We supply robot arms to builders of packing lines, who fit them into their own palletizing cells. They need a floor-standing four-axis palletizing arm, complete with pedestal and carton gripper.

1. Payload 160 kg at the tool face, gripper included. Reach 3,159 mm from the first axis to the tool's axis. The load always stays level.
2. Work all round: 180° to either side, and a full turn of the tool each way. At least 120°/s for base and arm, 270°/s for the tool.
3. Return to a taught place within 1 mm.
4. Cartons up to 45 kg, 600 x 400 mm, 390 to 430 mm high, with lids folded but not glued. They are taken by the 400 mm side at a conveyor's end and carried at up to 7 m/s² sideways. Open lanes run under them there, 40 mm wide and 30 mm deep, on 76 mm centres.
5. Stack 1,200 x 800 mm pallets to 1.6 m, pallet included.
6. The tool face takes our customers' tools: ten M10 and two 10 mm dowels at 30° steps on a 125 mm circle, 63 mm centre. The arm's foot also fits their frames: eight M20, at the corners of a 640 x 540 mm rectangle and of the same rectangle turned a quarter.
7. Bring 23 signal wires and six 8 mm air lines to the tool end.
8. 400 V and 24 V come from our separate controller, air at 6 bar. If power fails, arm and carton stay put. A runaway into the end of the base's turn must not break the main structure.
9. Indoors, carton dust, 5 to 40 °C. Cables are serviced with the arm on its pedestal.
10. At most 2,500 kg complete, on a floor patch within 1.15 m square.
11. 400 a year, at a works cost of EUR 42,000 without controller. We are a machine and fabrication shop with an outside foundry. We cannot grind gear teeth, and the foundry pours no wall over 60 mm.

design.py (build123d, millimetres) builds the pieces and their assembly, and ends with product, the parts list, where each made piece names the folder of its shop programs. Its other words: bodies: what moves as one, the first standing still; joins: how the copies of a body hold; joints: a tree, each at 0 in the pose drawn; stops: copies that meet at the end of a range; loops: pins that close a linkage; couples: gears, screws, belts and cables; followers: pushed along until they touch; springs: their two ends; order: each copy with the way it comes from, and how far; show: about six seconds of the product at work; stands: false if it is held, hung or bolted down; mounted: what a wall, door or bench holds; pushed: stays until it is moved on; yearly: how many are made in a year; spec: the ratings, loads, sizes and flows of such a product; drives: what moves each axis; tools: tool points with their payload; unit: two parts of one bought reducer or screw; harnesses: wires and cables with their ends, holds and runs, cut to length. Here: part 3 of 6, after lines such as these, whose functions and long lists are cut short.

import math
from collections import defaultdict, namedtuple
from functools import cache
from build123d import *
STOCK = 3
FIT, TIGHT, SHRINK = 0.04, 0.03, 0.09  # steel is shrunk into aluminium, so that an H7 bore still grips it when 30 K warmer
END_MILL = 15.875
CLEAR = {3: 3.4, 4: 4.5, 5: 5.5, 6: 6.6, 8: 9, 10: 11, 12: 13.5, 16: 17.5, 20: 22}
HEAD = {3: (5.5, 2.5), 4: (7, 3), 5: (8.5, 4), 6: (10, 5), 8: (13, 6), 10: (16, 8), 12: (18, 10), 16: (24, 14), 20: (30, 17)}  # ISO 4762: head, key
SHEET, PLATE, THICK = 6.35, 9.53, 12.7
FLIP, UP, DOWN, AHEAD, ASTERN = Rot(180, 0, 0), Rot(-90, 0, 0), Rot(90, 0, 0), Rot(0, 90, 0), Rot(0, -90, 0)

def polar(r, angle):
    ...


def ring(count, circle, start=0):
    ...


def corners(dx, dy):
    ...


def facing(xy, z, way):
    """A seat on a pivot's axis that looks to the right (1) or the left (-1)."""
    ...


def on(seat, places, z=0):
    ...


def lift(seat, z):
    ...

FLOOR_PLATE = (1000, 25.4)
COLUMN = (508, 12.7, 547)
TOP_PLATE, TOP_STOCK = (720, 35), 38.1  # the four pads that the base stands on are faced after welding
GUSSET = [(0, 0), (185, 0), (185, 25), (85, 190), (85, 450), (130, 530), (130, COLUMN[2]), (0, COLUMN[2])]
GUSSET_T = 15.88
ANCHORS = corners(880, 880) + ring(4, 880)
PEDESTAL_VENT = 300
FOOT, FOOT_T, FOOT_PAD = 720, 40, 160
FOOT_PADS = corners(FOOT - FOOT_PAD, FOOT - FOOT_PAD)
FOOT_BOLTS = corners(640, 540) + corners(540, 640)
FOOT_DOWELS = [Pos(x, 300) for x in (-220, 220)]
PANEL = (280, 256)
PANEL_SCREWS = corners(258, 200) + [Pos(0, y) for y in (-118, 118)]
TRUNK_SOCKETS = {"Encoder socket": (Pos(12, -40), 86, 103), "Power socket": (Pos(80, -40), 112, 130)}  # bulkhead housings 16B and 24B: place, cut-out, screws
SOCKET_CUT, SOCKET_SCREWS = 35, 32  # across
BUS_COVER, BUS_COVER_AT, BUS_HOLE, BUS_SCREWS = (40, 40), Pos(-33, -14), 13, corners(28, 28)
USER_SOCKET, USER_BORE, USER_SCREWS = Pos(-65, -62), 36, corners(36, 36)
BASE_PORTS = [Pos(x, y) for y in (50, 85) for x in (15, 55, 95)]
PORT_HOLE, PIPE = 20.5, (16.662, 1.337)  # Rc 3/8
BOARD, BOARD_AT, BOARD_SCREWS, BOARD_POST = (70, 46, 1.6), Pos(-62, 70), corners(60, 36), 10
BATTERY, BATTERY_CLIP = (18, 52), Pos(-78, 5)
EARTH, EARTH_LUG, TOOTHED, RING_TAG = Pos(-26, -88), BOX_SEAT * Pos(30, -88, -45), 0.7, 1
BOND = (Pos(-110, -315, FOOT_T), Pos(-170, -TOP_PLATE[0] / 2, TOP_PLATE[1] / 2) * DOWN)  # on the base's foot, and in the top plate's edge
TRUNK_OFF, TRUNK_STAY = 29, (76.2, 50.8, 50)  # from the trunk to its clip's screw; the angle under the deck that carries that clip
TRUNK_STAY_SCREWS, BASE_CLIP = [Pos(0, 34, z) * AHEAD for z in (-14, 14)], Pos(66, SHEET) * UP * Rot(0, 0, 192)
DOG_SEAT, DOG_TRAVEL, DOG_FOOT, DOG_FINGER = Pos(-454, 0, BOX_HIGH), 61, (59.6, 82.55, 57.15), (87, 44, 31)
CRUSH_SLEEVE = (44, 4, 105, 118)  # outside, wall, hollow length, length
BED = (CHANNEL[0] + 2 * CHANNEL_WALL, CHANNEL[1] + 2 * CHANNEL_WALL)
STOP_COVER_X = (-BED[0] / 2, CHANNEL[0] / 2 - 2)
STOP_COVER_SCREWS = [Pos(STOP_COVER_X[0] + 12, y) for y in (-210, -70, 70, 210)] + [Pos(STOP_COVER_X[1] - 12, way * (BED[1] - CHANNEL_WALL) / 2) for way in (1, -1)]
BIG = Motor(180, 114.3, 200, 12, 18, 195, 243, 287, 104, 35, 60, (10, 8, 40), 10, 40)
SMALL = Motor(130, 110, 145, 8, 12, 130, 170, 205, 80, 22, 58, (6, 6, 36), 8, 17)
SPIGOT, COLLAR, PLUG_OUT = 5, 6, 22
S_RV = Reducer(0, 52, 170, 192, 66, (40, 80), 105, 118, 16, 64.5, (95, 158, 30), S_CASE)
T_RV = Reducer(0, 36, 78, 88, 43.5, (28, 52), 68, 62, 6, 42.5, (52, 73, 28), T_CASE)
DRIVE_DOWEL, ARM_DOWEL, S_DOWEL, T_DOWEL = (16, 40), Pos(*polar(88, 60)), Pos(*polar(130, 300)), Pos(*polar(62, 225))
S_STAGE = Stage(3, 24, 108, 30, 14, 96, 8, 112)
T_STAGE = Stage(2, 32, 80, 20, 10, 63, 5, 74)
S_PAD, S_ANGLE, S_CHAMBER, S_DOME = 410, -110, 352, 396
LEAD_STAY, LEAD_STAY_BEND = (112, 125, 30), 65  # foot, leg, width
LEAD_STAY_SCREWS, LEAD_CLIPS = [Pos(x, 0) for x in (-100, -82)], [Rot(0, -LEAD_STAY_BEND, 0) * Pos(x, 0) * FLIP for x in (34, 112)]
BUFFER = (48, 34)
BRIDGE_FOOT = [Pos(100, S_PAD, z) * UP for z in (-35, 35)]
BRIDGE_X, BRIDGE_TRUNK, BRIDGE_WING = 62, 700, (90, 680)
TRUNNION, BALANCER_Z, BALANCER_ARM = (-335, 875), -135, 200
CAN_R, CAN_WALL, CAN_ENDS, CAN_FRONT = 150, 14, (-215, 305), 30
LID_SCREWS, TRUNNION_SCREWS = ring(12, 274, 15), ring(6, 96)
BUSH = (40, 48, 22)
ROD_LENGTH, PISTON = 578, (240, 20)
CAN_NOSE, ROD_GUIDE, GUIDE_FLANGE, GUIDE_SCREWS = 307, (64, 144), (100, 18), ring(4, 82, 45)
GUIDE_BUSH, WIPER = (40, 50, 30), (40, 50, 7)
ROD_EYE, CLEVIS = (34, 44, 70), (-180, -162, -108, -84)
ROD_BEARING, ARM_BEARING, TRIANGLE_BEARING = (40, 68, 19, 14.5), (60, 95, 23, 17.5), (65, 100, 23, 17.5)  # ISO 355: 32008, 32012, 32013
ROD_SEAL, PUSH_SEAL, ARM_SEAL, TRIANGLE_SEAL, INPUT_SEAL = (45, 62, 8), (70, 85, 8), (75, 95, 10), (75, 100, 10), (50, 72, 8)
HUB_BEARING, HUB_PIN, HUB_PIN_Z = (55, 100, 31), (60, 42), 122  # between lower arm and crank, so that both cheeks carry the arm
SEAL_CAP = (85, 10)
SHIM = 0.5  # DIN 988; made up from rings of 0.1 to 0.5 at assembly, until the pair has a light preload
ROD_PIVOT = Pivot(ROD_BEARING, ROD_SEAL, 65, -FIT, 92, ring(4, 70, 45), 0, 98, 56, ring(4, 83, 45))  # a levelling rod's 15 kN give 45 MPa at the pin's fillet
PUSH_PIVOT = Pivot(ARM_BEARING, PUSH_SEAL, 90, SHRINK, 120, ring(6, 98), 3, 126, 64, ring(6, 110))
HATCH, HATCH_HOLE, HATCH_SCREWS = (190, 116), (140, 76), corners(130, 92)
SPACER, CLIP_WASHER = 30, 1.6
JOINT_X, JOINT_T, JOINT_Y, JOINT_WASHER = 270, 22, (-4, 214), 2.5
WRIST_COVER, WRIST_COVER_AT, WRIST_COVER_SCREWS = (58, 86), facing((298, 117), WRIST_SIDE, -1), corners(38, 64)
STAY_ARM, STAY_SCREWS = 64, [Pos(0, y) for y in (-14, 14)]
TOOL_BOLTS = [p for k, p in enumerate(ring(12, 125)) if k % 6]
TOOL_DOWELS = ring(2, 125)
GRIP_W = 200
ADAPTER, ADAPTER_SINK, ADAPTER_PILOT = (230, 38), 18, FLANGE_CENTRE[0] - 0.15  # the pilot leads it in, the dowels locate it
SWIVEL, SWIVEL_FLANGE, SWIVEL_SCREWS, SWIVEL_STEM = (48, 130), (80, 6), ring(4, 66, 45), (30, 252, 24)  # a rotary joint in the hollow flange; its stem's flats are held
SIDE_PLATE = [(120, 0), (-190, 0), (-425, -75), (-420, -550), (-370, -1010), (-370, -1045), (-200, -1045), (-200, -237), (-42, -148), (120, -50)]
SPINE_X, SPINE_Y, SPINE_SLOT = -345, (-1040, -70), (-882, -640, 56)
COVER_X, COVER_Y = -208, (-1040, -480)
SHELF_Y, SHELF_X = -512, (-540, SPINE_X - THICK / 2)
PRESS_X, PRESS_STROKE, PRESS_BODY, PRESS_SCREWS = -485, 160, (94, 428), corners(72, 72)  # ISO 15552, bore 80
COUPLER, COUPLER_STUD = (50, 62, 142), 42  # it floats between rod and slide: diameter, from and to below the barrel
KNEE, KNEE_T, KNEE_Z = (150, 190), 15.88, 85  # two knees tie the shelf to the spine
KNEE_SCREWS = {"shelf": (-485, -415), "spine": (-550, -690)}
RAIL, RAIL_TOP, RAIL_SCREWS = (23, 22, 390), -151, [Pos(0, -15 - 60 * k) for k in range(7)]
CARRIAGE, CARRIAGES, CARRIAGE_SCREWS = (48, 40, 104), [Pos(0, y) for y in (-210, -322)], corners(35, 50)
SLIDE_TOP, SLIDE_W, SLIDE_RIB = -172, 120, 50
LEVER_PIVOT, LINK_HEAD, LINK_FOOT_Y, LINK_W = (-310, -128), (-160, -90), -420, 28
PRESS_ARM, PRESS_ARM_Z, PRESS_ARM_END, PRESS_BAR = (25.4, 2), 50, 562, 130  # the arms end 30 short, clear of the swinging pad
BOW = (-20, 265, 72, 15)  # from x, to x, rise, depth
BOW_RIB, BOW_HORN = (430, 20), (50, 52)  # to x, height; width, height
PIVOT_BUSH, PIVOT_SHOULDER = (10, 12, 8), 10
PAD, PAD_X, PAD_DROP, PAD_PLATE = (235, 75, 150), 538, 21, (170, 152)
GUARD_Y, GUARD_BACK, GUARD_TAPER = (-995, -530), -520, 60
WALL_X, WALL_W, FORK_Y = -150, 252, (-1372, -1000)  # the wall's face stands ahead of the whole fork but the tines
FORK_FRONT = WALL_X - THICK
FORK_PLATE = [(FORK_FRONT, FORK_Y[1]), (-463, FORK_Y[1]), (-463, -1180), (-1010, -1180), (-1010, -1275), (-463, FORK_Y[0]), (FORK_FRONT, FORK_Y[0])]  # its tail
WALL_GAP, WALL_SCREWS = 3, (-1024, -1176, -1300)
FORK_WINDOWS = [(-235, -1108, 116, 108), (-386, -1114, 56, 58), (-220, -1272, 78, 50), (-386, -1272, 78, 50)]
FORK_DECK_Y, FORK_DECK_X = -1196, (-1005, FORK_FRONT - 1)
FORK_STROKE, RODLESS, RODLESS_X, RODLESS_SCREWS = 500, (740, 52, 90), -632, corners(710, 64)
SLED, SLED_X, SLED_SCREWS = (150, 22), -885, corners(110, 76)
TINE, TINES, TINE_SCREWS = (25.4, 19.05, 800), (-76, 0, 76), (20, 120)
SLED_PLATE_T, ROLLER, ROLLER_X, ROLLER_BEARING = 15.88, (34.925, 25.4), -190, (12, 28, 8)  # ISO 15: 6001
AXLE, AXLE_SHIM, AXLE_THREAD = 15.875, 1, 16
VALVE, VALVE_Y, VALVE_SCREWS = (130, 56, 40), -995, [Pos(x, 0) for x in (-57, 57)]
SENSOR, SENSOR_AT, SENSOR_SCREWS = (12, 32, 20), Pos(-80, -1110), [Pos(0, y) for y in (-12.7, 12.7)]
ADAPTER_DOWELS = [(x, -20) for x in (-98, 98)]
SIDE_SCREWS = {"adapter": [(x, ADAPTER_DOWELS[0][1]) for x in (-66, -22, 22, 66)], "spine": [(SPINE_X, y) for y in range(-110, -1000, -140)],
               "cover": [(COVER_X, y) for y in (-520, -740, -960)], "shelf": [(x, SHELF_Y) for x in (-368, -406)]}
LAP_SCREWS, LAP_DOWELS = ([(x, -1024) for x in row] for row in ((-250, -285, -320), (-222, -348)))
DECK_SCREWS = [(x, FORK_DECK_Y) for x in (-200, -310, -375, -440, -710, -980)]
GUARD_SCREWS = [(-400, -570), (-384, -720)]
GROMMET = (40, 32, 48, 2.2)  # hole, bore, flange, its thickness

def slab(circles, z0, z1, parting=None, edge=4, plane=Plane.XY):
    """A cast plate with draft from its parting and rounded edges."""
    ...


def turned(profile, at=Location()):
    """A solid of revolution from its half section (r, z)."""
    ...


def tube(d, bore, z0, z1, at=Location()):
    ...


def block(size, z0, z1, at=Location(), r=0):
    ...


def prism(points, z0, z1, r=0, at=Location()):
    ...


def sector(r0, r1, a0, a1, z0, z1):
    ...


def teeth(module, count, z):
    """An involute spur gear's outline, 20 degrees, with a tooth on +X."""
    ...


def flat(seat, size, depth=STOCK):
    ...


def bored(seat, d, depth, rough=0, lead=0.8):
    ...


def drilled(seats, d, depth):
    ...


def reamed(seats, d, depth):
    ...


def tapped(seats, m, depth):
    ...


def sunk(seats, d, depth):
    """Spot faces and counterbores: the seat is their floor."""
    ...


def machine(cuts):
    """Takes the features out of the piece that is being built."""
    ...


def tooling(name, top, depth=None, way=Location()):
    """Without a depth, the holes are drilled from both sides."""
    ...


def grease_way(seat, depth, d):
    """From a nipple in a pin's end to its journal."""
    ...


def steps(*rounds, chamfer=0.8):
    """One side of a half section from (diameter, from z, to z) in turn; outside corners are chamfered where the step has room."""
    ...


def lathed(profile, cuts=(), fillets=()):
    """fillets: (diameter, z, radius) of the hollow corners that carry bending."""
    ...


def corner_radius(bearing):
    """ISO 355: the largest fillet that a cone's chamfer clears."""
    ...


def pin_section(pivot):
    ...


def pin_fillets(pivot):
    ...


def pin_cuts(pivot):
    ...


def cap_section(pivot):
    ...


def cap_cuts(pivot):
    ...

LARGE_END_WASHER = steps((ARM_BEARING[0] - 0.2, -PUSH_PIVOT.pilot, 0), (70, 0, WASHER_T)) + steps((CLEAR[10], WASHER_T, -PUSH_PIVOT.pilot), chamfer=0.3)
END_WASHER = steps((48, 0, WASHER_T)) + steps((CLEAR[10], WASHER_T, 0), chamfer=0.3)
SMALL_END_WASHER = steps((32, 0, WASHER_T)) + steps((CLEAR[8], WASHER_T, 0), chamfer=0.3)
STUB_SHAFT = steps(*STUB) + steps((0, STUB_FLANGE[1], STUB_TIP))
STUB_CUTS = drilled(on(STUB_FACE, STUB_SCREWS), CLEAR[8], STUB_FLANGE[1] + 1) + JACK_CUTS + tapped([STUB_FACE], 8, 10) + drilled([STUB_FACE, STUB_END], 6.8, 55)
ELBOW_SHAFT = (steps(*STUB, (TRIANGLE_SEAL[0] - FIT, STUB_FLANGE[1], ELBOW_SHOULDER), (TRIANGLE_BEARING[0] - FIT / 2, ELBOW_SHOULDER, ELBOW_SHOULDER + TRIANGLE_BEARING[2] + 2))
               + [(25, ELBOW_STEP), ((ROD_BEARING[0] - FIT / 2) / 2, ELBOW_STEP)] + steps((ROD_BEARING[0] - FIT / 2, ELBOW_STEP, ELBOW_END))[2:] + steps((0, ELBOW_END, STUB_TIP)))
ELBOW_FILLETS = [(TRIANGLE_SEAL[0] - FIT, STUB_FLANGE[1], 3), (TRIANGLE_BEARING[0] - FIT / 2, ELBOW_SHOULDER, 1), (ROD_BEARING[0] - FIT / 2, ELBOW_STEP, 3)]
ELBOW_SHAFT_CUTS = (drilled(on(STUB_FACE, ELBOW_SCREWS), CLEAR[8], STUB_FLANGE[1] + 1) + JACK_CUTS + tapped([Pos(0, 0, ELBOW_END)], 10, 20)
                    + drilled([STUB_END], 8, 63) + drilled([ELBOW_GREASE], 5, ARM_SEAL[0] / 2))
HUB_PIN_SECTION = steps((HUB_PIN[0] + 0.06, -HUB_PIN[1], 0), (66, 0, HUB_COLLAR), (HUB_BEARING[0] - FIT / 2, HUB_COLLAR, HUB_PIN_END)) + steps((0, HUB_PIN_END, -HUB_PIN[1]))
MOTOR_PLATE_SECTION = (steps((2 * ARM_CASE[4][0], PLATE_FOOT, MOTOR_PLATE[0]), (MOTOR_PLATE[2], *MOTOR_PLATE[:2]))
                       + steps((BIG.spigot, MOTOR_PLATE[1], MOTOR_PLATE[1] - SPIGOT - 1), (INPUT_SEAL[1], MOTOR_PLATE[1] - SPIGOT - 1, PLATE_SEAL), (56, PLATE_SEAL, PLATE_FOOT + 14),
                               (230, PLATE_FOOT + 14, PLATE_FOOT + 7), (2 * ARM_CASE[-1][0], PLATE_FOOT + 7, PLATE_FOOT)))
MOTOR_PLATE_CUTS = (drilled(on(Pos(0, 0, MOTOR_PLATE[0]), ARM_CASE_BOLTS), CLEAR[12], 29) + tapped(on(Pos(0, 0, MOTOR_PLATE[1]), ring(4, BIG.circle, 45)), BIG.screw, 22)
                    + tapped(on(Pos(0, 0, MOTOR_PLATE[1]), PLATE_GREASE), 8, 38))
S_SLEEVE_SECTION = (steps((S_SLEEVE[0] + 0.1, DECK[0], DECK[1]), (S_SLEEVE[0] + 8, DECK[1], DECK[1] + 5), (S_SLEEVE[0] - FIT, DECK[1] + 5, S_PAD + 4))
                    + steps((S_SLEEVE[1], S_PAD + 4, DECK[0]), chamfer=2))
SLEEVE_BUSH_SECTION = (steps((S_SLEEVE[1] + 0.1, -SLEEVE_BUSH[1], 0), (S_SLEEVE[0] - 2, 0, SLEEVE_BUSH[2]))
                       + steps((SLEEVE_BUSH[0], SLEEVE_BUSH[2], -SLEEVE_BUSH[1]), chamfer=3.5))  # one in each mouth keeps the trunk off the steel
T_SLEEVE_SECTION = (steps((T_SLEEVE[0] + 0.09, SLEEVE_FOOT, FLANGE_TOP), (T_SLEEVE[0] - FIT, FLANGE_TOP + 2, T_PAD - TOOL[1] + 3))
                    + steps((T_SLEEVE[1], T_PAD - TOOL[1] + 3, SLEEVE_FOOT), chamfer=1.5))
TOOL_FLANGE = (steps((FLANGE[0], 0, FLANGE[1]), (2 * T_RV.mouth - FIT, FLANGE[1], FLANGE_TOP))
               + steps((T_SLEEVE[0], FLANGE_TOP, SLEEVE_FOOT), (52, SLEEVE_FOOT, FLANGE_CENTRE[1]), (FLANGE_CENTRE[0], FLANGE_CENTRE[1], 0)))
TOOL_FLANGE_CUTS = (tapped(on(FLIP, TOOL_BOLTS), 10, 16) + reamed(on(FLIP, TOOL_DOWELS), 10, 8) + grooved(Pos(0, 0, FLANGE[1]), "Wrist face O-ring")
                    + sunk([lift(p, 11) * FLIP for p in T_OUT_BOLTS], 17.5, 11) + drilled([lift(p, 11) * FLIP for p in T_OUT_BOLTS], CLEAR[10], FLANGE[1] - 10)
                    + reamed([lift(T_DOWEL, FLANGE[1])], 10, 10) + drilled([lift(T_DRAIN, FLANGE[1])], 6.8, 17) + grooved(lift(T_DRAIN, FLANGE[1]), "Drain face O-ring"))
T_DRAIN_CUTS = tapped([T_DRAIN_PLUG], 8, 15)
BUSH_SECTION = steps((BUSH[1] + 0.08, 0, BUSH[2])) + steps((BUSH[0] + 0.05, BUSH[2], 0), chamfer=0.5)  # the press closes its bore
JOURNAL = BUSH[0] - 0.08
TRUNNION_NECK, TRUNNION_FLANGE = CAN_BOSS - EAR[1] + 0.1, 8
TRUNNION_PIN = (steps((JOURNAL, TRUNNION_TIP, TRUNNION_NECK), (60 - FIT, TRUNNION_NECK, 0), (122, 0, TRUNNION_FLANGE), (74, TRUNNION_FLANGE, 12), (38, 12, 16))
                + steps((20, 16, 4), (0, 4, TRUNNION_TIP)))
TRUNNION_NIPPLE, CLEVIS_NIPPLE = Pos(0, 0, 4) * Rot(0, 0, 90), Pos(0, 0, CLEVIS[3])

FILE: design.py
TRUNNION_PIN_CUTS = drilled(on(Pos(0, 0, TRUNNION_FLANGE), TRUNNION_SCREWS), CLEAR[8], TRUNNION_FLANGE + 1) + grease_way(TRUNNION_NIPPLE, 55, JOURNAL)
CLEVIS_GROOVE = sum(CLEVIS[2:]) / 2
CLEVIS_PIN = steps((JOURNAL, CLEVIS[0] + 1, CLEVIS[3])) + steps((0, CLEVIS[3], CLEVIS[0] + 1))
CLEVIS_PIN_CUTS = sunk([Pos(0, JOURNAL / 2 - 3, CLEVIS_GROOVE) * UP], 8.5, 3) + grease_way(CLEVIS_NIPPLE, CLEVIS[3] - BALANCER_Z, JOURNAL)
ROD_THREADS = ((-ROD_LENGTH - PISTON[1] - 27, -ROD_LENGTH - PISTON[1] + 6), (-ROD_EYE[2] + 5, -ROD_EYE[2] + 28))
BALANCER_ROD = (steps((20, ROD_THREADS[0][0], 16 - ROD_LENGTH), (JOURNAL, 16 - ROD_LENGTH, -ROD_EYE[2]), (20, -ROD_EYE[2], ROD_THREADS[1][1]), chamfer=1.6)
                + steps((0, ROD_THREADS[1][1], ROD_THREADS[0][0])))
GUIDE_BUSHES = (-ROD_GUIDE[1], -GUIDE_BUSH[2])
GUIDE_SECTION = (steps((ROD_GUIDE[0] - FIT, -ROD_GUIDE[1], 0), (GUIDE_FLANGE[0], 0, GUIDE_FLANGE[1]))
                 + steps((GUIDE_BUSH[1], GUIDE_FLANGE[1], GUIDE_BUSHES[1]), (44, GUIDE_BUSHES[1], GUIDE_BUSHES[0] + GUIDE_BUSH[2]), (GUIDE_BUSH[1], GUIDE_BUSHES[0] + GUIDE_BUSH[2], GUIDE_BUSHES[0])))
GUIDE_NIPPLE = Pos(0, GUIDE_FLANGE[0] / 2, 7) * UP
GUIDE_CUTS = drilled(on(Pos(0, 0, GUIDE_FLANGE[1]), GUIDE_SCREWS), CLEAR[6], GUIDE_FLANGE[1] + 1) + tapped([GUIDE_NIPPLE], 8, 10) + drilled([GUIDE_NIPPLE], 6.8, 27)
PISTON_SECTION = steps((PISTON[0], -PISTON[1], 0), (194, 0, 4), (150, 4, 8), (114, 8, 16)) + steps((20.5, 16, -PISTON[1]))
LID = steps((PISTON[0] + 10 - 0.1, -7, 0), (2 * CAN_R, 0, 14), (230, 14, 28), chamfer=2) + steps((14, 28, 12), (200, 12, -7), chamfer=0.5)
LID_CUTS = drilled(on(Pos(0, 0, 14), LID_SCREWS), CLEAR[8], 15) + tapped([Pos(0, 0, 28)], 16, 21)  # a vent; a jack screw in it takes the springs while the rod is pinned
CRUSH_SECTION = steps((CRUSH_SLEEVE[0], 0, CRUSH_SLEEVE[3]), chamfer=0.5) + steps((0, CRUSH_SLEEVE[3], CRUSH_SLEEVE[2] + 1), (25, CRUSH_SLEEVE[2] + 1, CRUSH_SLEEVE[2]),
                                                                                  (CRUSH_SLEEVE[0] - 2 * CRUSH_SLEEVE[1], CRUSH_SLEEVE[2], 0), chamfer=0.3)
CRUSH_CUTS = tapped([Pos(0, 0, CRUSH_SLEEVE[3])], 10, 16)  # the screw that holds it slides out through the end wall as it folds


def make_crush_sleeve():
    return lathed(CRUSH_SECTION, CRUSH_CUTS)


def make_rod_pin():
    return lathed(pin_section(ROD_PIVOT), pin_cuts(ROD_PIVOT), pin_fillets(ROD_PIVOT))


def make_push_pin():
    return lathed(pin_section(PUSH_PIVOT), pin_cuts(PUSH_PIVOT), pin_fillets(PUSH_PIVOT))


def make_eye_cap():
    return lathed(cap_section(ROD_PIVOT), cap_cuts(ROD_PIVOT))


def make_push_cap():
    return lathed(cap_section(PUSH_PIVOT), cap_cuts(PUSH_PIVOT))


def make_large_end_washer():
    return lathed(LARGE_END_WASHER)


def make_end_washer():
    return lathed(END_WASHER)


def make_small_end_washer():
    return lathed(SMALL_END_WASHER)


def make_stub_shaft():
    return lathed(STUB_SHAFT, STUB_CUTS)


def make_elbow_shaft():
    return lathed(ELBOW_SHAFT, ELBOW_SHAFT_CUTS, ELBOW_FILLETS)


def make_hub_pin():
    return lathed(HUB_PIN_SECTION)


def make_rod_guide():
    return lathed(GUIDE_SECTION, GUIDE_CUTS)


def make_sleeve_bush():
    return lathed(SLEEVE_BUSH_SECTION)


def make_motor_plate():
    return lathed(MOTOR_PLATE_SECTION, MOTOR_PLATE_CUTS)


def make_base_sleeve():
    return lathed(S_SLEEVE_SECTION)


def make_wrist_sleeve():
    return lathed(T_SLEEVE_SECTION)


def make_tool_flange():
    return lathed(TOOL_FLANGE, TOOL_FLANGE_CUTS + T_DRAIN_CUTS)


def make_bush():
    return lathed(BUSH_SECTION)


def make_trunnion_pin():
    return lathed(TRUNNION_PIN, TRUNNION_PIN_CUTS)


def make_clevis_pin():
    return lathed(CLEVIS_PIN, CLEVIS_PIN_CUTS)


def make_balancer_rod():
    return lathed(BALANCER_ROD)


def make_spring_plate():
    return lathed(PISTON_SECTION)


def make_balancer_lid():
    return lathed(LID, LID_CUTS)


def balancer_eye_body():
    r, wide, neck = ROD_EYE
    return slab([(0, 0, r), (-neck + 2, 19, 6), (-neck + 2, -19, 6)], -wide / 2 - STOCK, wide / 2 + STOCK, edge=2)


def balancer_eye_cuts():
    r, wide, neck = ROD_EYE
    end = Pos(-neck, 0) * ASTERN
    sides = [cut for way in (1, -1) for cut in flat(facing((-20, 0), way * wide / 2, way), (130, 2 * r + 10))]
    return sides + bored(Pos(0, 0, wide / 2), BUSH[1], wide + 1, BUSH[1] - 2 * STOCK) + flat(end, (66, 70), 4) + drilled([end], 20.5, 8) + tapped([lift(end, -8)], 20, 24)


def make_balancer_eye():
    with BuildPart() as eye:
        add(balancer_eye_body())
        machine(balancer_eye_cuts())
    return eye.part


def pinion_blank(stage, motor, stock=0):
    long = motor.reach - COLLAR + 1
    return steps((stage.module * (stage.pinion + 2), 0, stage.wide + 4), (motor.shaft + 20, stage.wide + 4, long), chamfer=0.5) + steps((motor.shaft + 0.02 - stock, long, 0), chamfer=0.5)


def wheel_blank(stage, rv, stock=0):
    tip, top = stage.module * (stage.wheel + 2), stage.wide - 3
    return steps((tip, -3, top), chamfer=0.5) + steps((tip - 14 * stage.module, top, stage.web), (stage.bore, stage.web, 0), (2 * rv.sun + FIT - stock, 0, -3), chamfer=0.5)


def wheel_cuts(stage):
    return drilled(on(Pos(0, 0, stage.web), ring(6, stage.circle)), CLEAR[stage.screw], stage.web + 1)


def keyway(motor):
    """DIN 6885: its width, and how far it reaches from the axis."""
    return motor.key[0], motor.shaft / 2 + 0.4 * motor.key[1] + 0.2


def pinion(stage, motor):
    with BuildPart() as gear:
        extrude(teeth(stage.module, stage.pinion, -1), amount=motor.reach)
        add(turned(pinion_blank(stage, motor)), mode=Mode.INTERSECT)
        wide, reach = keyway(motor)
        add(block((reach, wide), -1, motor.reach, Pos(reach / 2, 0)), mode=Mode.SUBTRACT)
    return gear.part


def centre_gear(stage, rv):
    with BuildPart() as gear:
        extrude(teeth(stage.module, stage.wheel, -4), amount=stage.wide + 2)
        add(lathed(wheel_blank(stage, rv), wheel_cuts(stage)), mode=Mode.INTERSECT)
    return gear.part


def make_turret_pinion():
    return pinion(S_STAGE, BIG)


def make_wrist_pinion():
    return pinion(T_STAGE, SMALL)


def make_turret_gear():
    return centre_gear(S_STAGE, S_RV)


def make_wrist_gear():
    return centre_gear(T_STAGE, T_RV)


# ======== Plates, sheet and bar

def cut_plate(outline, thick, holes=(), windows=(), r=3, cuts=()):
    """outline: corners, or a rectangle's size; holes: (places, diameter); windows: (x, y, wide, high)."""
    with BuildPart() as plate:
        with BuildSketch() as blank:
            Polygon(*outline, align=None) if len(outline) > 2 else Rectangle(*outline)
            if r:
                fillet(blank.vertices(), r)
            for places, d in holes:
                with Locations(*places):
                    Circle(d / 2, mode=Mode.SUBTRACT)
            for x, y, wide, high in windows:
                with Locations((x, y)):
                    RectangleRounded(wide, high, 5, mode=Mode.SUBTRACT)
        extrude(amount=thick, dir=(0, 0, 1))
        machine(cuts)
    return plate.part


def span(xs, ys):
    return [(xs[0], ys[0]), (xs[1], ys[0]), (xs[1], ys[1]), (xs[0], ys[1])]


def both(wide):
    return -wide / 2, wide / 2


def edge_taps(stations, wide=GRIP_W, thick=THICK):
    """M6 in both long edges of a plate that stands between the gripper's side plates."""
    return tapped([Pos(x, y, thick / 2) * way for y in stations for x, way in zip(both(wide), (ASTERN, AHEAD))], 6, 18)


def make_floor_plate():
    return cut_plate((FLOOR_PLATE[0],) * 2, FLOOR_PLATE[1], [([(0, 0)], PEDESTAL_VENT)], r=30, cuts=FLOOR_PLATE_CUTS)


def make_pedestal_column():
    return tube(COLUMN[0], COLUMN[0] - 2 * COLUMN[1], 0, COLUMN[2])


def make_gusset():
    return cut_plate(GUSSET, GUSSET_T, r=0)


def make_top_plate():
    return cut_plate((TOP_PLATE[0],) * 2, TOP_STOCK, [([(0, 0)], PEDESTAL_VENT)], r=40, cuts=TOP_PLATE_CUTS)


def make_stop_dog():
    """A foot that slides along Y, and a finger along +X."""
    wide, long, high = DOG_FOOT
    with BuildPart() as dog:
        add(prism(span((-wide / 2, DOG_FINGER[0]), both(long)), 0, high))
        machine(dog_cuts())
    return dog.part


def dog_cuts():
    (wide, long, high), (reach, finger, thick) = DOG_FOOT, DOG_FINGER
    x = wide / 2 + reach / 2
    flanks = [cut for y in both(finger + 30) for cut in flat(Pos(x, y, high - thick - 1), (reach, 30), thick + 1)]
    return flanks + flat(Pos(x, 0, high - thick) * FLIP, (reach, long + END_MILL + 2), high - thick)


def make_stop_cover():
    return cut_plate(span(STOP_COVER_X, both(BED[1])), SHEET, [(STOP_COVER_SCREWS, CLEAR[6])], r=8)


def make_trunk_stay():
    long, short, wide = TRUNK_STAY
    with BuildPart() as stay:
        add(prism([(0, 0), (long, 0), (long, SHEET), (SHEET, SHEET), (SHEET, short), (0, short)], *both(wide)))
        machine(TRUNK_STAY_CUTS)
    return stay.part


def make_connector_plate():
    holes = [(PANEL_SCREWS, CLEAR[6]), ([USER_SOCKET], USER_BORE), (BASE_PORTS, PORT_HOLE), ([BUS_COVER_AT], BUS_HOLE)]
    return cut_plate(PANEL, SHEET, holes, [(at.position.X, at.position.Y, SOCKET_CUT, long) for at, long, _ in TRUNK_SOCKETS.values()], 8, PANEL_CUTS)


def make_fieldbus_cover():
    return cut_plate(BUS_COVER, SHEET, [(BUS_SCREWS, CLEAR[4])], r=5)


def make_swivel_stay():
    """A fork that holds the rotary joint's stem by its flats, and lets it float."""
    tip, slot = STAY_ARM + SWIVEL_STEM[0] / 2, SWIVEL_STEM[2] / 2 + 0.2
    half = [(-12, -24), (tip, -24), (tip, -slot), (tip - SWIVEL_STEM[0] - 2, -slot)]
    return cut_plate(half + [(x, -y) for x, y in half[::-1]], SHEET, [(STAY_SCREWS, CLEAR[6])])


def make_access_cover():
    return cut_plate(HATCH, SHEET, [(HATCH_SCREWS, CLEAR[6])], r=34)


def make_wrist_cover():
    return cut_plate(WRIST_COVER, SHEET, [(WRIST_COVER_SCREWS, CLEAR[6])], r=12)


def bridge_outline(bottom):
    wing, high = BRIDGE_WING
    half = [(60, bottom), (60, high - 35), (wing + 24, high - 12), (wing + 24, high + 12), (50, BRIDGE_TRUNK + 12)]
    return half + [(-x, y) for x, y in half[::-1]]


def make_cable_bridge():
    """X across the turret, Y up, Z forward."""
    with BuildPart() as bridge:
        add(cut_plate(bridge_outline(S_PAD + 20), SHEET, r=0))
        with BuildSketch(Plane.YZ) as bend:
            Polygon((S_PAD, 0), (S_PAD + 20, 0), (S_PAD + 20, SHEET), (S_PAD + SHEET, SHEET), (S_PAD + SHEET, BRIDGE_LEG), (S_PAD, BRIDGE_LEG), align=None)
            for inset in (0, SHEET):
                fillet(bend.vertices().sort_by_distance((S_PAD + inset, inset))[0], BEND + SHEET - inset)
        extrude(amount=60, both=True)
        machine(BRIDGE_CUTS)
    return bridge.part


def make_lead_stay():
    """Its foot lies along -X, and its leg rises from the origin."""
    foot, leg, wide = LEAD_STAY
    (x, z), (dx, dz) = polar(leg, LEAD_STAY_BEND), polar(SHEET, LEAD_STAY_BEND + 90)
    crease = (-SHEET * math.tan(math.radians(LEAD_STAY_BEND / 2)), SHEET)
    with BuildPart() as stay:
        with BuildSketch(Plane.XZ) as strap:
            Polygon((-foot, 0), (0, 0), (x, z), (x + dx, z + dz), crease, (-foot, SHEET), align=None)
            for corner, radius in (((0, 0), BEND + SHEET), (crease, BEND)):
                fillet(strap.vertices().sort_by_distance(corner)[0], radius)
        extrude(amount=wide / 2, both=True)
        machine(drilled(on(Location(), LEAD_STAY_SCREWS, SHEET), CLEAR[6], SHEET + 1) + LEAD_STAY_CUTS)
    return stay.part

def adapter_sides(places):
    return [Pos(x, side, ADAPTER[1] + y) * way for x, y in places for side, way in zip(both(GRIP_W), (DOWN, UP))]


def make_gripper_adapter():
    """Z up from its underside."""
    with BuildPart() as adapter:
        add(block((ADAPTER[0], GRIP_W), 0, ADAPTER[1]))
        add(tube(ADAPTER_PILOT, 0, 0, ADAPTER[1] + 5))
        machine(ADAPTER_CUTS)
    return adapter.part


def make_gripper_side_plate():
    through = [p for name, row in SIDE_SCREWS.items() if name != "adapter" for p in row] + GUARD_SCREWS
    return cut_plate(SIDE_PLATE, PLATE, [(through, 7), (SIDE_SCREWS["adapter"], CLEAR[10])], r=8, cuts=SIDE_PLATE_CUTS)


def make_gripper_spine():
    y0, y1, wide = SPINE_SLOT
    return cut_plate(span(both(GRIP_W), SPINE_Y), THICK, [(knee_holes("spine"), CLEAR[8])], [(0, (y0 + y1) / 2, wide, y1 - y0)], r=0, cuts=SPINE_CUTS)


def make_front_cover():
    return cut_plate(span(both(GRIP_W), COVER_Y), THICK, r=0, cuts=COVER_CUTS)


def make_carton_wall():
    """It reaches down to the tines, and strips the carton off them."""
    return cut_plate(span(both(WALL_W), (TINE_Y + WALL_GAP, FORK_Y[1])), THICK, [([SENSOR_AT], 13)], r=6, cuts=WALL_CUTS)


def make_cylinder_shelf():
    holes = [([(0, PRESS_X)], 46), (on(Pos(0, PRESS_X), PRESS_SCREWS), CLEAR[10]), (SHELF_HOLES, GROMMET[0]), (knee_holes("shelf"), CLEAR[8])]
    return cut_plate(span(both(GRIP_W), SHELF_X), THICK, holes, r=0, cuts=SHELF_CUTS)


def knee_holes(plate):
    return [(x, y) for x in both(2 * KNEE_Z) for y in KNEE_SCREWS[plate]]


def make_shelf_knee():
    (x, y), (wide, high) = KNEE_CORNER, KNEE
    return cut_plate([(x, y), (x - wide, y), (x - wide, y - 36), (x - 36, y - high), (x, y - high)], KNEE_T, r=0, cuts=KNEE_CUTS)


def make_rod_guard():
    """A channel along Y, open toward +X."""
    half, inner = GRIP_W / 2, GUARD_BACK + SHEET
    with BuildPart() as guard:
        with BuildSketch(Plane.XZ.offset(-GUARD_Y[1])) as channel:
            Polygon((GUARD_FRONT, -half), (GUARD_FRONT, SHEET - half), (inner, SHEET - half), (inner, half - SHEET), (GUARD_FRONT, half - SHEET), (GUARD_FRONT, half),
                    (GUARD_BACK, half), (GUARD_BACK, -half), align=None)
            fillet(channel.vertices().group_by(Axis.X)[1], BEND)
            fillet(channel.vertices().group_by(Axis.X)[0], BEND + SHEET)
        extrude(amount=GUARD_Y[1] - GUARD_Y[0], dir=(0, -1, 0))
        x, y = GUARD_BACK + BEND + SHEET, GUARD_Y[0]
        add(prism([(GUARD_BACK, y), (x + GUARD_TAPER, y), (x, y + GUARD_TAPER), (GUARD_BACK, y + GUARD_TAPER)], -half, half), mode=Mode.SUBTRACT)
        machine(GUARD_CUTS)
    return guard.part


def make_fork_side_plate():
    return cut_plate(FORK_PLATE, PLATE, [(DECK_SCREWS, 7), (LAP_SCREWS, CLEAR[8])], FORK_WINDOWS, 6, FORK_PLATE_CUTS)


def make_fork_deck():
    holes = [(on(Pos(0, RODLESS_X) * Rot(0, 0, 90), RODLESS_SCREWS), CLEAR[8])]
    return cut_plate(span(both(FORK_W), FORK_DECK_X), THICK, holes, [(0, y, 110, 150) for y in (-850, -635, -420)], 0, DECK_CUTS)


def make_sled_plate():
    return cut_plate((SLED[0], PRESS_BAR), SLED_PLATE_T, windows=[(0, 0, 84, 66)], cuts=SLED_PLATE_CUTS)


def make_tine_carrier():
    """The sled's screws are reached through its holes."""
    return cut_plate((SLED[0], GRIP_W - 10), PLATE, [(SLED_SCREWS, 16)], cuts=TINE_CARRIER_CUTS)


def make_tine():
    wide, high, long = TINE
    with BuildPart() as tine:
        with BuildSketch(Plane.XZ):
            Polygon((0, 0), (long, 0), (long - high * math.tan(math.radians(TINE_BEVEL)), high), (0, high), align=None)
        extrude(amount=wide / 2, both=True)
        machine(TINE_CUTS)
    return tine.part


def make_tine_roller():
    return lathed(ROLLER_SECTION)


def make_roller_axle():
    return lathed(AXLE_SECTION)


def make_presser_slide():
    return cut_plate(span(both(SLIDE_W), (TONGUE_Y, SLIDE_TOP)), THICK, cuts=SLIDE_CUTS)


def make_presser_tongue():
    return cut_plate(span(both(SPINE_SLOT[2] - 8), (PRESS_X - 24, SLIDE_X)), TONGUE_T, [([(0, PRESS_X)], CLEAR[20])], r=0)


def make_presser_rib():
    """It runs down the slide's front, over the links' bar, and back under the tongue."""
    face, under, (low, high) = SLIDE_X + THICK, TONGUE_Y - SLIDE_RIB, (LINK_FOOT_Y + y for y in both(PRESS_ARM[0] + 0.6))
    return cut_plate([(PRESS_X + 26, TONGUE_Y), (PRESS_X + 26, TONGUE_Y - 10), (SLIDE_X - 30, under), (face + SLIDE_RIB - 20, under), (face + SLIDE_RIB, under + 20),
                      (face + SLIDE_RIB, high + 40), (face + 10, high + 160), (face, high + 160), (face, high), (face + PRESS_ARM[0], high), (face + PRESS_ARM[0], low), (face, low),
                      (face, TONGUE_Y)], PLATE, r=0)


def make_presser_arm():
    side, wall = PRESS_ARM
    with BuildPart() as arm:
        with BuildSketch():
            RectangleRounded(side, side, 2 * wall)
            RectangleRounded(side - 2 * wall, side - 2 * wall, wall, mode=Mode.SUBTRACT)
        extrude(amount=PRESS_ARM_END - ARM_ROOT)
    return arm.part


def bar_cuts(long):
    return tapped([FLIP, Pos(0, 0, long)], 8, 24)


def square_bar(side, long):
    return cut_plate((side, side), long, r=0, cuts=bar_cuts(long))


def make_presser_hub():
    return square_bar(PRESS_ARM[0], PRESS_HUB)


def make_presser_bar():
    return square_bar(PRESS_ARM[0], PRESS_BAR)


def make_presser_bow():
    """y = 0 on top of the arm."""
    (x0, x1, rise, depth), (tip, high), (wide, horn) = BOW, BOW_RIB, BOW_HORN
    x, y, root = LINK_HEAD[0], LINK_HEAD[1] - ARM_TOP, ARM_ROOT + 8
    with BuildPart() as bow:
        with BuildSketch() as rib:
            with BuildLine():
                outer, inner = (ThreePointArc((x0 + 1.3 * inset, 0), ((x0 + x1) / 2, rise - inset), (x1 - 1.3 * inset, 0), mode=Mode.PRIVATE) for inset in (0, depth))
                add([outer, inner])
                for end in (0, 1):
                    Line(outer @ end, inner @ end)
            make_face()
            Polygon((root, 0), (tip, 0), (tip, 8), (tip - 30, high), (x0 - 10, high), (x + wide / 2, horn), (x - wide / 2, horn), (root, 8), align=None)
            fillet([v for v in rib.vertices() if min(abs(v.Y - level) for level in (high, horn)) < 0.01], 4)
            with Locations((x, y)):
                Rectangle(PRESS_ARM[0] + BAR_PLAY, PRESS_ARM[0] + BAR_PLAY, mode=Mode.SUBTRACT)
        extrude(amount=SHEET, dir=(0, 0, 1))
    return bow.part


def make_presser_link():
    with BuildPart() as link:
        with BuildSketch():
            SlotCenterPoint((LINK.length / 2, 0), (0, 0), LINK_W)
        extrude(amount=PLATE)
        machine(LINK_CUTS)
    return link.part


def make_pad_ear():
    return cut_plate([(-24, -PAD_DROP), (24, -PAD_DROP), (14, 8), (6, 14), (-6, 14), (-14, 8)], PLATE, r=0, cuts=PAD_EAR_CUTS)


def make_pad_plate():
    return cut_plate(PAD_PLATE, SHEET)


def make_presser_pad():
    return cut_plate((PAD[0], PAD[2]), PAD[1], r=0)


BEND, BRIDGE_LEG, GUARD_FRONT, TINE_BEVEL, TONGUE_T, BAR_PLAY = 10, 60, -372, 55, 19.05, 0.3
FORK_W = GRIP_W + 2 * PLATE
SLIDE_X = SPINE_X + THICK / 2 + CARRIAGE[1]
TONGUE_Y, KNEE_CORNER = SHELF_Y + THICK / 2 - COUPLER[2] - TONGUE_T, (SHELF_X[1], SHELF_Y - THICK / 2)
PIVOT_PLAY = (PIVOT_SHOULDER - PLATE) / 2
PRESS_HUB, ARM_ROOT, PIN_Y = GRIP_W - 2 * PIVOT_PLAY, LEVER_PIVOT[0] + PRESS_ARM[0] / 2, LEVER_PIVOT[1] - PRESS_ARM[0]
LINK_FOOT = (SLIDE_X + THICK + PRESS_ARM[0] / 2, LINK_FOOT_Y)
LINK, ARM_TOP = Vector(LINK_HEAD) - Vector(LINK_FOOT), LEVER_PIVOT[1] + PRESS_ARM[0] / 2
SLED_Y = FORK_DECK_Y - THICK / 2 - RODLESS[1] - SLED[1]
TINE_PIVOT = (SLED_X, SLED_Y - SLED_PLATE_T / 2)
TINE_Y, TINE_LIFT = TINE_PIVOT[1] - PAD_DROP - PLATE, round(math.degrees(WALL_GAP / (WALL_X - SLED_X - FORK_STROKE)), 2)
ROLLER_AT, ROLLER_END = Pos(ROLLER_X, TINE_Y - TINE[1] - ROLLER[0] / 2), FORK_W / 2 - AXLE_SHIM
AXLE_SHOULDER, AXLE_END = ROLLER_END - ROLLER_BEARING[2], FORK_W / 2 + PLATE - 1 + AXLE_THREAD
ROLLER_SEAT = AXLE_SHOULDER - 0.2  # the nuts clamp the inner rings, and leave the balls free
ROLLER_BORE = ROLLER_BEARING[1] - TIGHT / 3  # M7, for an outer ring that turns against the load
ROLLER_SECTION = (steps((ROLLER[0], -ROLLER_END, ROLLER_END), chamfer=0.5)
                  + steps((ROLLER_BORE, ROLLER_END, ROLLER_SEAT), (ROLLER[1], ROLLER_SEAT, -ROLLER_SEAT), (ROLLER_BORE, -ROLLER_SEAT, -ROLLER_END), chamfer=0.3))
AXLE_JOURNAL = ROLLER_BEARING[0] - FIT / 2
AXLE_SECTION = (steps((AXLE_JOURNAL, -AXLE_END, -AXLE_SHOULDER), (AXLE, -AXLE_SHOULDER, AXLE_SHOULDER), (AXLE_JOURNAL, AXLE_SHOULDER, AXLE_END), chamfer=0.5)
                + steps((0, AXLE_END, -AXLE_END)))
WALL_SEATS = [Pos(x, y, THICK - 6) for x in both(FORK_W + PLATE) for y in WALL_SCREWS]
SHELF_HOLES = [(x, -380) for x in (-52, 52)]
SPINE_CLIPS = [Pos(-76, -770) * Rot(0, 180, 0), Pos(76, -770) * FLIP]
SPINE_TOP_CLIP, DECK_CLIP = Pos(-37, SPINE_Y[1], THICK / 2) * UP, Pos(11, -742, THICK)
BRIDGE_CLIPS = [Pos(-TRUNK_OFF, BRIDGE_TRUNK) * Rot(0, 180, 0), Pos(-BRIDGE_WING[0], BRIDGE_WING[1]) * FLIP, Pos(*BRIDGE_WING) * Rot(0, 180, 0)]

FLOOR_PLATE_CUTS = drilled(on(Pos(0, 0, FLOOR_PLATE[1]), ANCHORS), 24, FLOOR_PLATE[1] + 1)
TOP_PLATE_CUTS = (tapped(on(Pos(0, 0, TOP_PLATE[1]), FOOT_BOLTS), 20, TOP_PLATE[1] + 6) + reamed(on(Pos(0, 0, TOP_PLATE[1]), FOOT_DOWELS), 20, TOP_PLATE[1] + 2)
                  + tapped([BOND[1]], 6, 14) + tooling("Top plate", TOP_STOCK, TOP_STOCK + 1)
                  + [cut for pad in on(Pos(0, 0, TOP_PLATE[1]), FOOT_PADS) for cut in flat(pad, (FOOT_PAD + 16,) * 2, TOP_STOCK - TOP_PLATE[1])])
SOCKET_HOLES = [p for at, _, long in TRUNK_SOCKETS.values() for p in on(at, corners(SOCKET_SCREWS, long))] + on(USER_SOCKET, USER_SCREWS)
PANEL_CUTS = (tapped(on(Pos(0, 0, SHEET), SOCKET_HOLES + on(BUS_COVER_AT, BUS_SCREWS)), 4, 9)
              + tapped(on(BOARD_AT, BOARD_SCREWS, SHEET), 3, 9) + tapped([lift(BATTERY_CLIP, SHEET), lift(EARTH, SHEET)], 6, 9))
BRIDGE_CUTS = tapped(BRIDGE_CLIPS, 6, 9) + drilled([lift((Pos(BRIDGE_X, 0) * AHEAD).inverse() * p, SHEET) for p in BRIDGE_FOOT], CLEAR[8], SHEET + 1)
LEAD_STAY_CUTS = tapped(LEAD_CLIPS, 6, 9)
ADAPTER_CUTS = (bored(Pos(0, 0, ADAPTER[1] + 5), 50, ADAPTER[1] + 6) + drilled(on(Pos(0, 0, ADAPTER[1]), TOOL_BOLTS), CLEAR[10], ADAPTER[1] + 1)
                + reamed(on(Pos(0, 0, ADAPTER[1]), TOOL_DOWELS), 10, 13) + sunk([lift(p, ADAPTER_SINK) * FLIP for p in TOOL_BOLTS], 17.5, ADAPTER_SINK)
                + tapped(on(FLIP, SWIVEL_SCREWS), 5, 16) + tapped(adapter_sides(SIDE_SCREWS["adapter"]), 10, 24) + reamed(adapter_sides(ADAPTER_DOWELS), DRIVE_DOWEL[0], 32))
LAP_CUTS = reamed([Pos(x, y, PLATE) for x, y in LAP_DOWELS], 10, PLATE + 2)
FORK_PLATE_CUTS = LAP_CUTS + reamed([lift(ROLLER_AT, PLATE)], ROLLER_BEARING[0], PLATE + 2) + tapped([Pos(FORK_FRONT, y, PLATE / 2) * AHEAD for y in WALL_SCREWS], 5, 12)
SIDE_PLATE_CUTS = (LAP_CUTS + tapped([Pos(x, y, PLATE) for x, y in LAP_SCREWS], 8, 13) + reamed([Pos(*LEVER_PIVOT, PLATE)], PIVOT_BUSH[1], PLATE + 2)
                   + reamed([Pos(x, y, PLATE) for x, y in ADAPTER_DOWELS], DRIVE_DOWEL[0], PLATE + 2))
SPINE_CUTS = (edge_taps([y for _, y in SIDE_SCREWS["spine"]]) + tapped([SPINE_TOP_CLIP], 6, 15)
              + tapped(on(Pos(0, RAIL_TOP, THICK), RAIL_SCREWS) + on(Pos(0, VALVE_Y, THICK), VALVE_SCREWS) + [Pos(*clip.position) * Pos(0, 0, THICK) for clip in SPINE_CLIPS], 6, 15))
COVER_CUTS = edge_taps([y for _, y in SIDE_SCREWS["cover"]])
WALL_CUTS = sunk(WALL_SEATS, 10, 6) + drilled(WALL_SEATS, CLEAR[5], THICK - 5) + tapped(on(SENSOR_AT * FLIP, SENSOR_SCREWS), 3, 8)
SHELF_CUTS = edge_taps([x for x, _ in SIDE_SCREWS["shelf"]])
GUARD_CUTS = tapped([facing(xy, way * GRIP_W / 2, way) for xy in GUARD_SCREWS for way in (1, -1)], 6, 9)
DECK_CUTS = edge_taps([x for x, _ in DECK_SCREWS], FORK_W) + tapped([DECK_CLIP], 6, 15)
SLED_PLATE_CUTS = (drilled(on(Pos(0, 0, SLED_PLATE_T), SLED_SCREWS), CLEAR[8], SLED_PLATE_T + 1)
                   + tapped([Pos(0, y, SLED_PLATE_T / 2) * way for y, way in zip(both(PRESS_BAR), (DOWN, UP))], 8, 16))
TINE_CARRIER_CUTS = tapped([Pos(x - 70, z, PLATE) for x in TINE_SCREWS for z in TINES], 8, 13)
TINE_CUTS = drilled([Pos(x, 0, TINE[1]) for x in TINE_SCREWS], CLEAR[8], TINE[1] + 1)
SLIDE_CUTS = drilled([p for at in CARRIAGES for p in on(at, CARRIAGE_SCREWS, THICK)], CLEAR[6], THICK + 1)
LINK_CUTS = reamed([Pos(x, 0, PLATE) for x in (0, LINK.length)], PIVOT_BUSH[1], PLATE + 2)
PAD_EAR_CUTS = LINK_CUTS[:1]
TRUNK_STAY_CUTS = tapped([BASE_CLIP], 6, 9) + drilled([seat * FLIP for seat in TRUNK_STAY_SCREWS], CLEAR[6], SHEET + 1)
KNEE_CUTS = tapped([Pos(x, KNEE_CORNER[1], KNEE_T / 2) * UP for x in KNEE_SCREWS["shelf"]] + [Pos(KNEE_CORNER[0], y, KNEE_T / 2) * AHEAD for y in KNEE_SCREWS["spine"]], 8, 20)


# ======== Bought units

def make_screw(m, length):
    head, key = HEAD[m]
    with BuildPart() as screw:
        add(turned([(0, -length), (m / 2 - 0.6, -length), (m / 2, 0.6 - length), (m / 2, 0), (head / 2, 0), (head / 2, 0.9 * m), (head / 2 - 0.1 * m, m), (0, m)]))
        with BuildSketch(Plane.XY.offset(m)):
            RegularPolygon(key / 2, 6, major_radius=False)
        extrude(amount=-0.55 * m, mode=Mode.SUBTRACT)
    return screw.part


def hexagon(flats, z0, z1, profile=None, bore=0):
    with BuildPart() as piece:
        with BuildSketch(Plane.XY.offset(z0)):
            RegularPolygon(flats / 2, 6, major_radius=False)
            if bore:
                Circle(bore / 2, mode=Mode.SUBTRACT)
        extrude(amount=z1 - z0)
        if profile:
            add(turned(profile))
    return piece.part


def make_base_bolt():
    return hexagon(30, 0, 12.5, [(0, -70), (9.4, -70), (10, -69.4), (10, 0), (0, 0)])


def make_base_washer():
    return tube(37, 21, 0, 3)


def make_rod_nut():
    return hexagon(30, 0, 18, [(10, 17), (14, 17), (14, 22), (12, 24), (10, 24)], 20)


def make_jam_nut():
    return hexagon(30, 0, 10, bore=20)


def make_axle_nut():
    return hexagon(18, 0, 10.8, [(6, 10), (8.4, 10), (8.4, 13), (7.2, 14.4), (6, 14.4)], 12)


def make_axle_shim():
    return tube(ROLLER_BEARING[0] + 5, ROLLER_BEARING[0] + 0.1, 0, AXLE_SHIM)


def make_shoulder_screw():
    r, long = PIVOT_BUSH[0] / 2 - FIT / 2, PIVOT_SHOULDER
    with BuildPart() as screw:
        add(turned([(0, -13), (3.25, -13), (4, -12.25), (4, -2.8), (3.1, -2.8), (3.1, 0), (r, 0), (r, long), (8, long), (8, long + 6.4), (7.4, long + 7), (0, long + 7)]))
        add(hexagon(5, long + 2.8, long + 7), mode=Mode.SUBTRACT)
    return screw.part


def make_plain_bush(size):
    bore, outside, long = size
    return lathed(steps((outside, 0, long), chamfer=0.3) + steps((bore, long, 0), chamfer=0.2))


def make_cap_shim():
    return tube(ROD_BEARING[1] - 0.2, 55, 0, SHIM)


def make_push_shim():
    return tube(ARM_BEARING[1] - 0.2, 75, 0, SHIM)


def make_stub_shim():
    return tube(ARM_SEAL[0] - 0.2, ARM_BEARING[0] + 0.2, 0, SHIM)


def make_end_shim():
    return tube(37, 26, 0, SHIM)


def make_joint_washer():
    return tube(24, 13, 0, JOINT_WASHER)


def make_seal_cap():
    r, wide = SEAL_CAP[0] / 2, SEAL_CAP[1]
    return turned([(0, 0), (r - 1, 0), (r, 1), (r, wide), (r - 2, wide), (r - 2, 2), (0, 2)])


def make_grommet():
    hole, bore, flange, lip = GROMMET
    return lathed(steps((flange, -lip, 0), (hole, 0, THICK), (flange, THICK, THICK + lip), chamfer=0.5) + steps((bore, THICK + lip, -lip), chamfer=1.5))


def make_clip_washer():
    return tube(12, 6.4, 0, CLIP_WASHER)


def make_toothed_washer():
    """Drawn flat."""
    return tube(11, 6.4, 0, TOOTHED)


def make_dowel():
    return lathed(steps((10, 0, 20), chamfer=0.6) + steps((0, 20, 0)))


def make_base_dowel():
    return lathed(steps((20, 0, 60)) + steps((0, 60, 0)))


def make_drive_dowel():
    d, long = DRIVE_DOWEL
    return lathed(steps((d, 0, long), chamfer=1.6) + steps((0, long, 0)))


def make_set_screw(m, long):
    with BuildPart() as screw:
        add(tube(m, 0, -long, 0))
        add(hexagon(m / 2, -5, 0), mode=Mode.SUBTRACT)
    return screw.part


def make_grease_nipple():
    return hexagon(9, 0, 4, [(0, -6), (4, -6), (4, 4), (2.4, 6), (2.4, 8), (3.25, 9.5), (2, 12), (0, 12)])


def make_buffer():
    r, high = BUFFER[0] / 2, BUFFER[1]
    return turned([(0, -16), (5, -16), (5, 0), (r, 0), (r, high - 6), (r - 4, high), (0, high)])


def make_spacer():
    return tube(14, CLEAR[6], 0, SPACER)


def make_board_post():
    return tube(6, 3.2, 0, BOARD_POST)


def make_battery_board():
    return cut_plate(BOARD[:2], BOARD[2], [(BOARD_SCREWS, 3.2)], r=0)


def make_battery():
    return tube(BATTERY[0], 0, *both(BATTERY[1]))


def clip_eye(d):
    """Where the bundle lies in a rubber-lined P-clip; it runs along Y."""
    return Pos(-d / 2 - 9, 0, d / 2 + 2.8)


def make_clip(d):
    with BuildPart() as clip:
        add(tube(d + 5.4, 0, -7.5, 7.5, clip_eye(d) * UP))
        add(block((d / 2 + 17, 15), 0, 2, Pos(-d / 4 - 0.5, 0)))
        add([tube(d, 0, -8, 8, clip_eye(d) * UP), tube(6.4, 0, 0, 2)], mode=Mode.SUBTRACT)
    return clip.part


def raceway(size, z):
    bore, outside, wide, _ = size
    return bore / 2 + 0.29 * (outside - bore) + 0.25 * z


def make_cup(size):
    _, outside, _, wide = size
    return turned([(raceway(size, 0), 0), (outside / 2 - 1, 0), (outside / 2, 1), (outside / 2, wide), (raceway(size, wide), wide)])


def make_cone(size):
    """The inner ring with its rollers."""
    bore, outside, wide, cup = size
    roller, middle, corner = 0.22 * (outside - bore), cup / 2 + 1.5, corner_radius(size)
    with BuildPart() as cone:
        add(turned([(bore / 2, corner), (bore / 2 + corner, 0), (bore / 2 + 2.6 * corner + 0.4, 0), (bore / 2 + 3, 2), (raceway(size, wide - 3) - roller + 0.4, wide - 3),
                    (raceway(size, wide) - roller + 1.5, wide - 2.5), (raceway(size, wide) - roller + 1.5, wide), (bore / 2 + 1, wide), (bore / 2, wide - 1)]))
        with Locations(*[Rot(0, 0, 18 * k) * Pos(raceway(size, middle) - 0.516 * roller - 0.03, 0, middle) * Rot(0, math.degrees(math.atan(0.25)), 0) for k in range(20)]):
            Cylinder(roller / 2, 0.62 * wide)
    return cone.part


def make_hub_bearing_outer():
    bore, outside, wide = HUB_BEARING
    return lathed(steps((outside, 0, wide)) + steps((bore + 13, wide, wide - 2), (outside - 12, wide - 2, 2), (bore + 13, 2, 0), chamfer=0.3))


def make_hub_bearing_inner():
    """The inner ring; its two rows of rollers are drawn as one band."""
    bore, outside, wide = HUB_BEARING
    return lathed(steps((bore + 12, 0, 2 + FIT), (outside - 12 - FIT, 2 + FIT, wide - 2 - FIT), (bore + 12, wide - 2 - FIT, wide), chamfer=0.5) + steps((bore, wide, 0)))


def make_roller_bearing_outer():
    """The outer ring; balls and seals are drawn as one with it."""
    bore, outside, wide = ROLLER_BEARING
    return lathed(steps((outside, 0, wide), chamfer=0.3) + steps((bore + 6, wide, wide - 2 - FIT), (bore + 3 + FIT, wide - 2 - FIT, 2 + FIT), (bore + 6, 2 + FIT, 0), chamfer=0.2))


def make_roller_bearing_inner():
    bore, _, wide = ROLLER_BEARING
    return lathed(steps((bore + 5, 0, 2), (bore + 3, 2, wide - 2), (bore + 5, wide - 2, wide), chamfer=0.2) + steps((bore, wide, 0), chamfer=0.3))


def make_seal(size):
    shaft, outside, wide = size
    r, rim = shaft / 2, outside / 2
    return turned([(r + 1, 0), (rim, 0), (rim, wide), (rim - 2, wide), (rim - 2, 2), (r + 3, 2), (r + 3, wide - 1), (r, wide - 1), (r, wide - 3)])


def make_wiper():
    r, rim, wide = JOURNAL / 2, WIPER[1] / 2, WIPER[2]
    return turned([(r + 1.5, 0), (rim, 0), (rim, wide - 2), (r + 2.5, wide - 2), (r + 1, wide), (r, wide), (r, wide - 1.5)])


def make_o_ring(size):
    with BuildPart() as seal:
        Torus(sum(size) / 2, size[1] / 2)
    return seal.part


def motor_sockets(m):
    """Power and brake, then encoder: the mouths, Z out."""
    return [Pos(0, -m.side / 2 - PLUG_OUT, m.frame - 26) * DOWN, Pos(0, -m.cap / 2 - PLUG_OUT, (m.brake + m.length) / 2) * DOWN]


def make_motor_frame(m):
    with BuildPart() as frame:
        add(block((m.side, m.side), 0, m.flange, r=0.09 * m.side))
        with BuildSketch(Plane.XY.offset(m.flange)):
            Rectangle(m.side - 8, m.side - 8)
            Rectangle(m.circle - 2.4 * m.screw, m.circle - 2.4 * m.screw, rotation=45, mode=Mode.INTERSECT)
        extrude(amount=m.frame - m.flange)
        add([block((4, 8), m.flange + 14, m.frame - 52, Rot(0, 0, a) * Pos(k * m.side / 9, m.side / 2 - 4)) for a in (0, 90, 180, 270) for k in (-1, 0, 1)], mode=Mode.SUBTRACT)
        add([tube(m.spigot - FIT, 0, -SPIGOT, 0), tube(0.84 * m.side, 0, m.frame, m.brake)])
        add([block((42, 42), -PLUG_OUT - 8, -14, motor_sockets(m)[0], 4), tube(m.socket, 0, -14, 0, motor_sockets(m)[0])])
        seat, bay = m.shaft + 30, 0.76 * m.side
        add([tube(m.shaft + 5.4, 0, -SPIGOT, m.brake), tube(seat, 0, 4, m.frame - 4), tube(bay, 0, 20, m.frame - 20), tube(bay - 8, 0, m.frame + 2, m.brake - 6)], mode=Mode.SUBTRACT)
        machine(drilled(on(Pos(0, 0, m.flange), ring(4, m.circle, 45)), CLEAR[m.screw], m.flange + 1))
    return frame.part


def make_motor_stator(m):
    with BuildPart() as stator:
        add(tube(0.76 * m.side, 0.44 * m.side + 1.5, 28, m.frame - 28))
        add([block((0.09 * m.side, 0.06 * m.side), 42, m.frame - 42, Rot(0, 0, 30 * k) * Pos(0.26 * m.side, 0)) for k in range(12)], mode=Mode.SUBTRACT)
    return stator.part


def make_motor_rotor(m):
    journal, disc = m.shaft + 5, m.frame + 8
    with BuildPart() as rotor:
        add(turned(steps((m.shaft, -m.reach, -COLLAR), (journal, -COLLAR, 38), (0.44 * m.side, 38, m.frame - 38), (journal, m.frame - 38, disc), (0.55 * m.side, disc, disc + 5),
                         (journal, disc + 5, m.brake - 2), (10, m.brake - 2, m.brake + 12), (m.cap / 2, m.brake + 12, m.brake + 14), chamfer=0.5) + steps((0, m.brake + 14, -m.reach))))
        wide, reach = keyway(m)
        add(block((reach - 0.2, wide - FIT), 4 - m.reach, 4 - m.reach + m.key[2], Pos(reach / 2 - 0.1, 0)))
        machine(tapped([Pos(0, 0, -m.reach) * FLIP], m.tip, 22))
    return rotor.part


def make_motor_bearing(m):
    return lathed(steps((m.shaft + 30, 0, 16)) + steps((m.shaft + 5 + FIT, 16, 0)))


def make_motor_brake(m):
    z, gap = m.frame + 2, 0.55 * m.side + 4
    return lathed(steps((0.76 * m.side - 8, z, m.brake - 6)) + steps((m.shaft + 12, m.brake - 6, z + 11.3), (gap, z + 11.3, z + 5.7), (m.shaft + 12, z + 5.7, z)))


def make_motor_encoder(m):
    with BuildPart() as encoder:
        add(turned([(0, m.brake), (m.cap / 2, m.brake), (m.cap / 2, m.length - 6), (m.cap / 2 - 6, m.length), (0, m.length)]))
        add(tube(20, 0, -PLUG_OUT - 3, 0, motor_sockets(m)[1]))
        add(tube(m.cap - 8, 0, m.brake, m.brake + 16), mode=Mode.SUBTRACT)
    return encoder.part


def make_reducer_case(rv, bolts, screw, o_ring):
    (_, z0), (spigot, z1) = rv.case[0], rv.case[-1]
    face = rv.case[-2][1]
    with BuildPart() as case:
        add(turned([*[(r - FIT / 2, z) for r, z in rv.case], (rv.race, z1), (rv.race, z0 + 5), (rv.carrier + 0.5, z0 + 5), (rv.carrier + 0.5, z0)]))
        with BuildSketch(Plane.XY.offset(rv.discs[0])):
            with PolarLocations(rv.race, 36):
                Circle(rv.race / 36)
        extrude(amount=rv.discs[1] - rv.discs[0])
        add(tube(2 * spigot, o_ring[0], face + 1.4, face + 4.2), mode=Mode.SUBTRACT)
        add([tube(CLEAR[screw], 0, rv.case[-4][1], face, p) for p in bolts], mode=Mode.SUBTRACT)
    return case.part


def make_reducer_carrier(rv, cuts):
    r0, r1, half = rv.posts
    with BuildPart() as carrier:
        add([tube(2 * rv.carrier - FIT, 2 * rv.mouth, rv.foot, rv.discs[0]), *[sector(r0, r1, a - half, a + half, *rv.discs) for a in (0, 120, 240)]])
        add(tube(2 * rv.carrier - FIT, 2 * rv.bore, rv.discs[1], rv.top))
        add([tube(2 * rv.pin, 0, rv.discs[0] - 4, rv.top, p) for p in ring(3, 2 * rv.cranks, 60)], mode=Mode.SUBTRACT)
        machine(cuts)
    return carrier.part


def make_reducer_disc(rv):
    """A cycloid disc; its 35 lobes are drawn just clear of the 36 pins."""
    r0, r1, half = rv.posts
    rim, thick = rv.race * 35 / 36 - 0.5, (rv.discs[1] - rv.discs[0]) / 2 - 1
    with BuildPart() as disc:
        with BuildSketch():
            Circle(rim)
            Circle(rv.bore + 2, mode=Mode.SUBTRACT)
            with PolarLocations(rim * 1.03, 35):
                Circle(rim * 0.06, mode=Mode.SUBTRACT)
            with PolarLocations(rv.cranks, 3, 60):
                Circle(rv.pin + 6, mode=Mode.SUBTRACT)
        extrude(amount=thick)
        add([sector(r0 - 2, r1 + 2, a - half - 2, a + half + 2, 0, thick) for a in (0, 120, 240)], mode=Mode.SUBTRACT)
    return disc.part
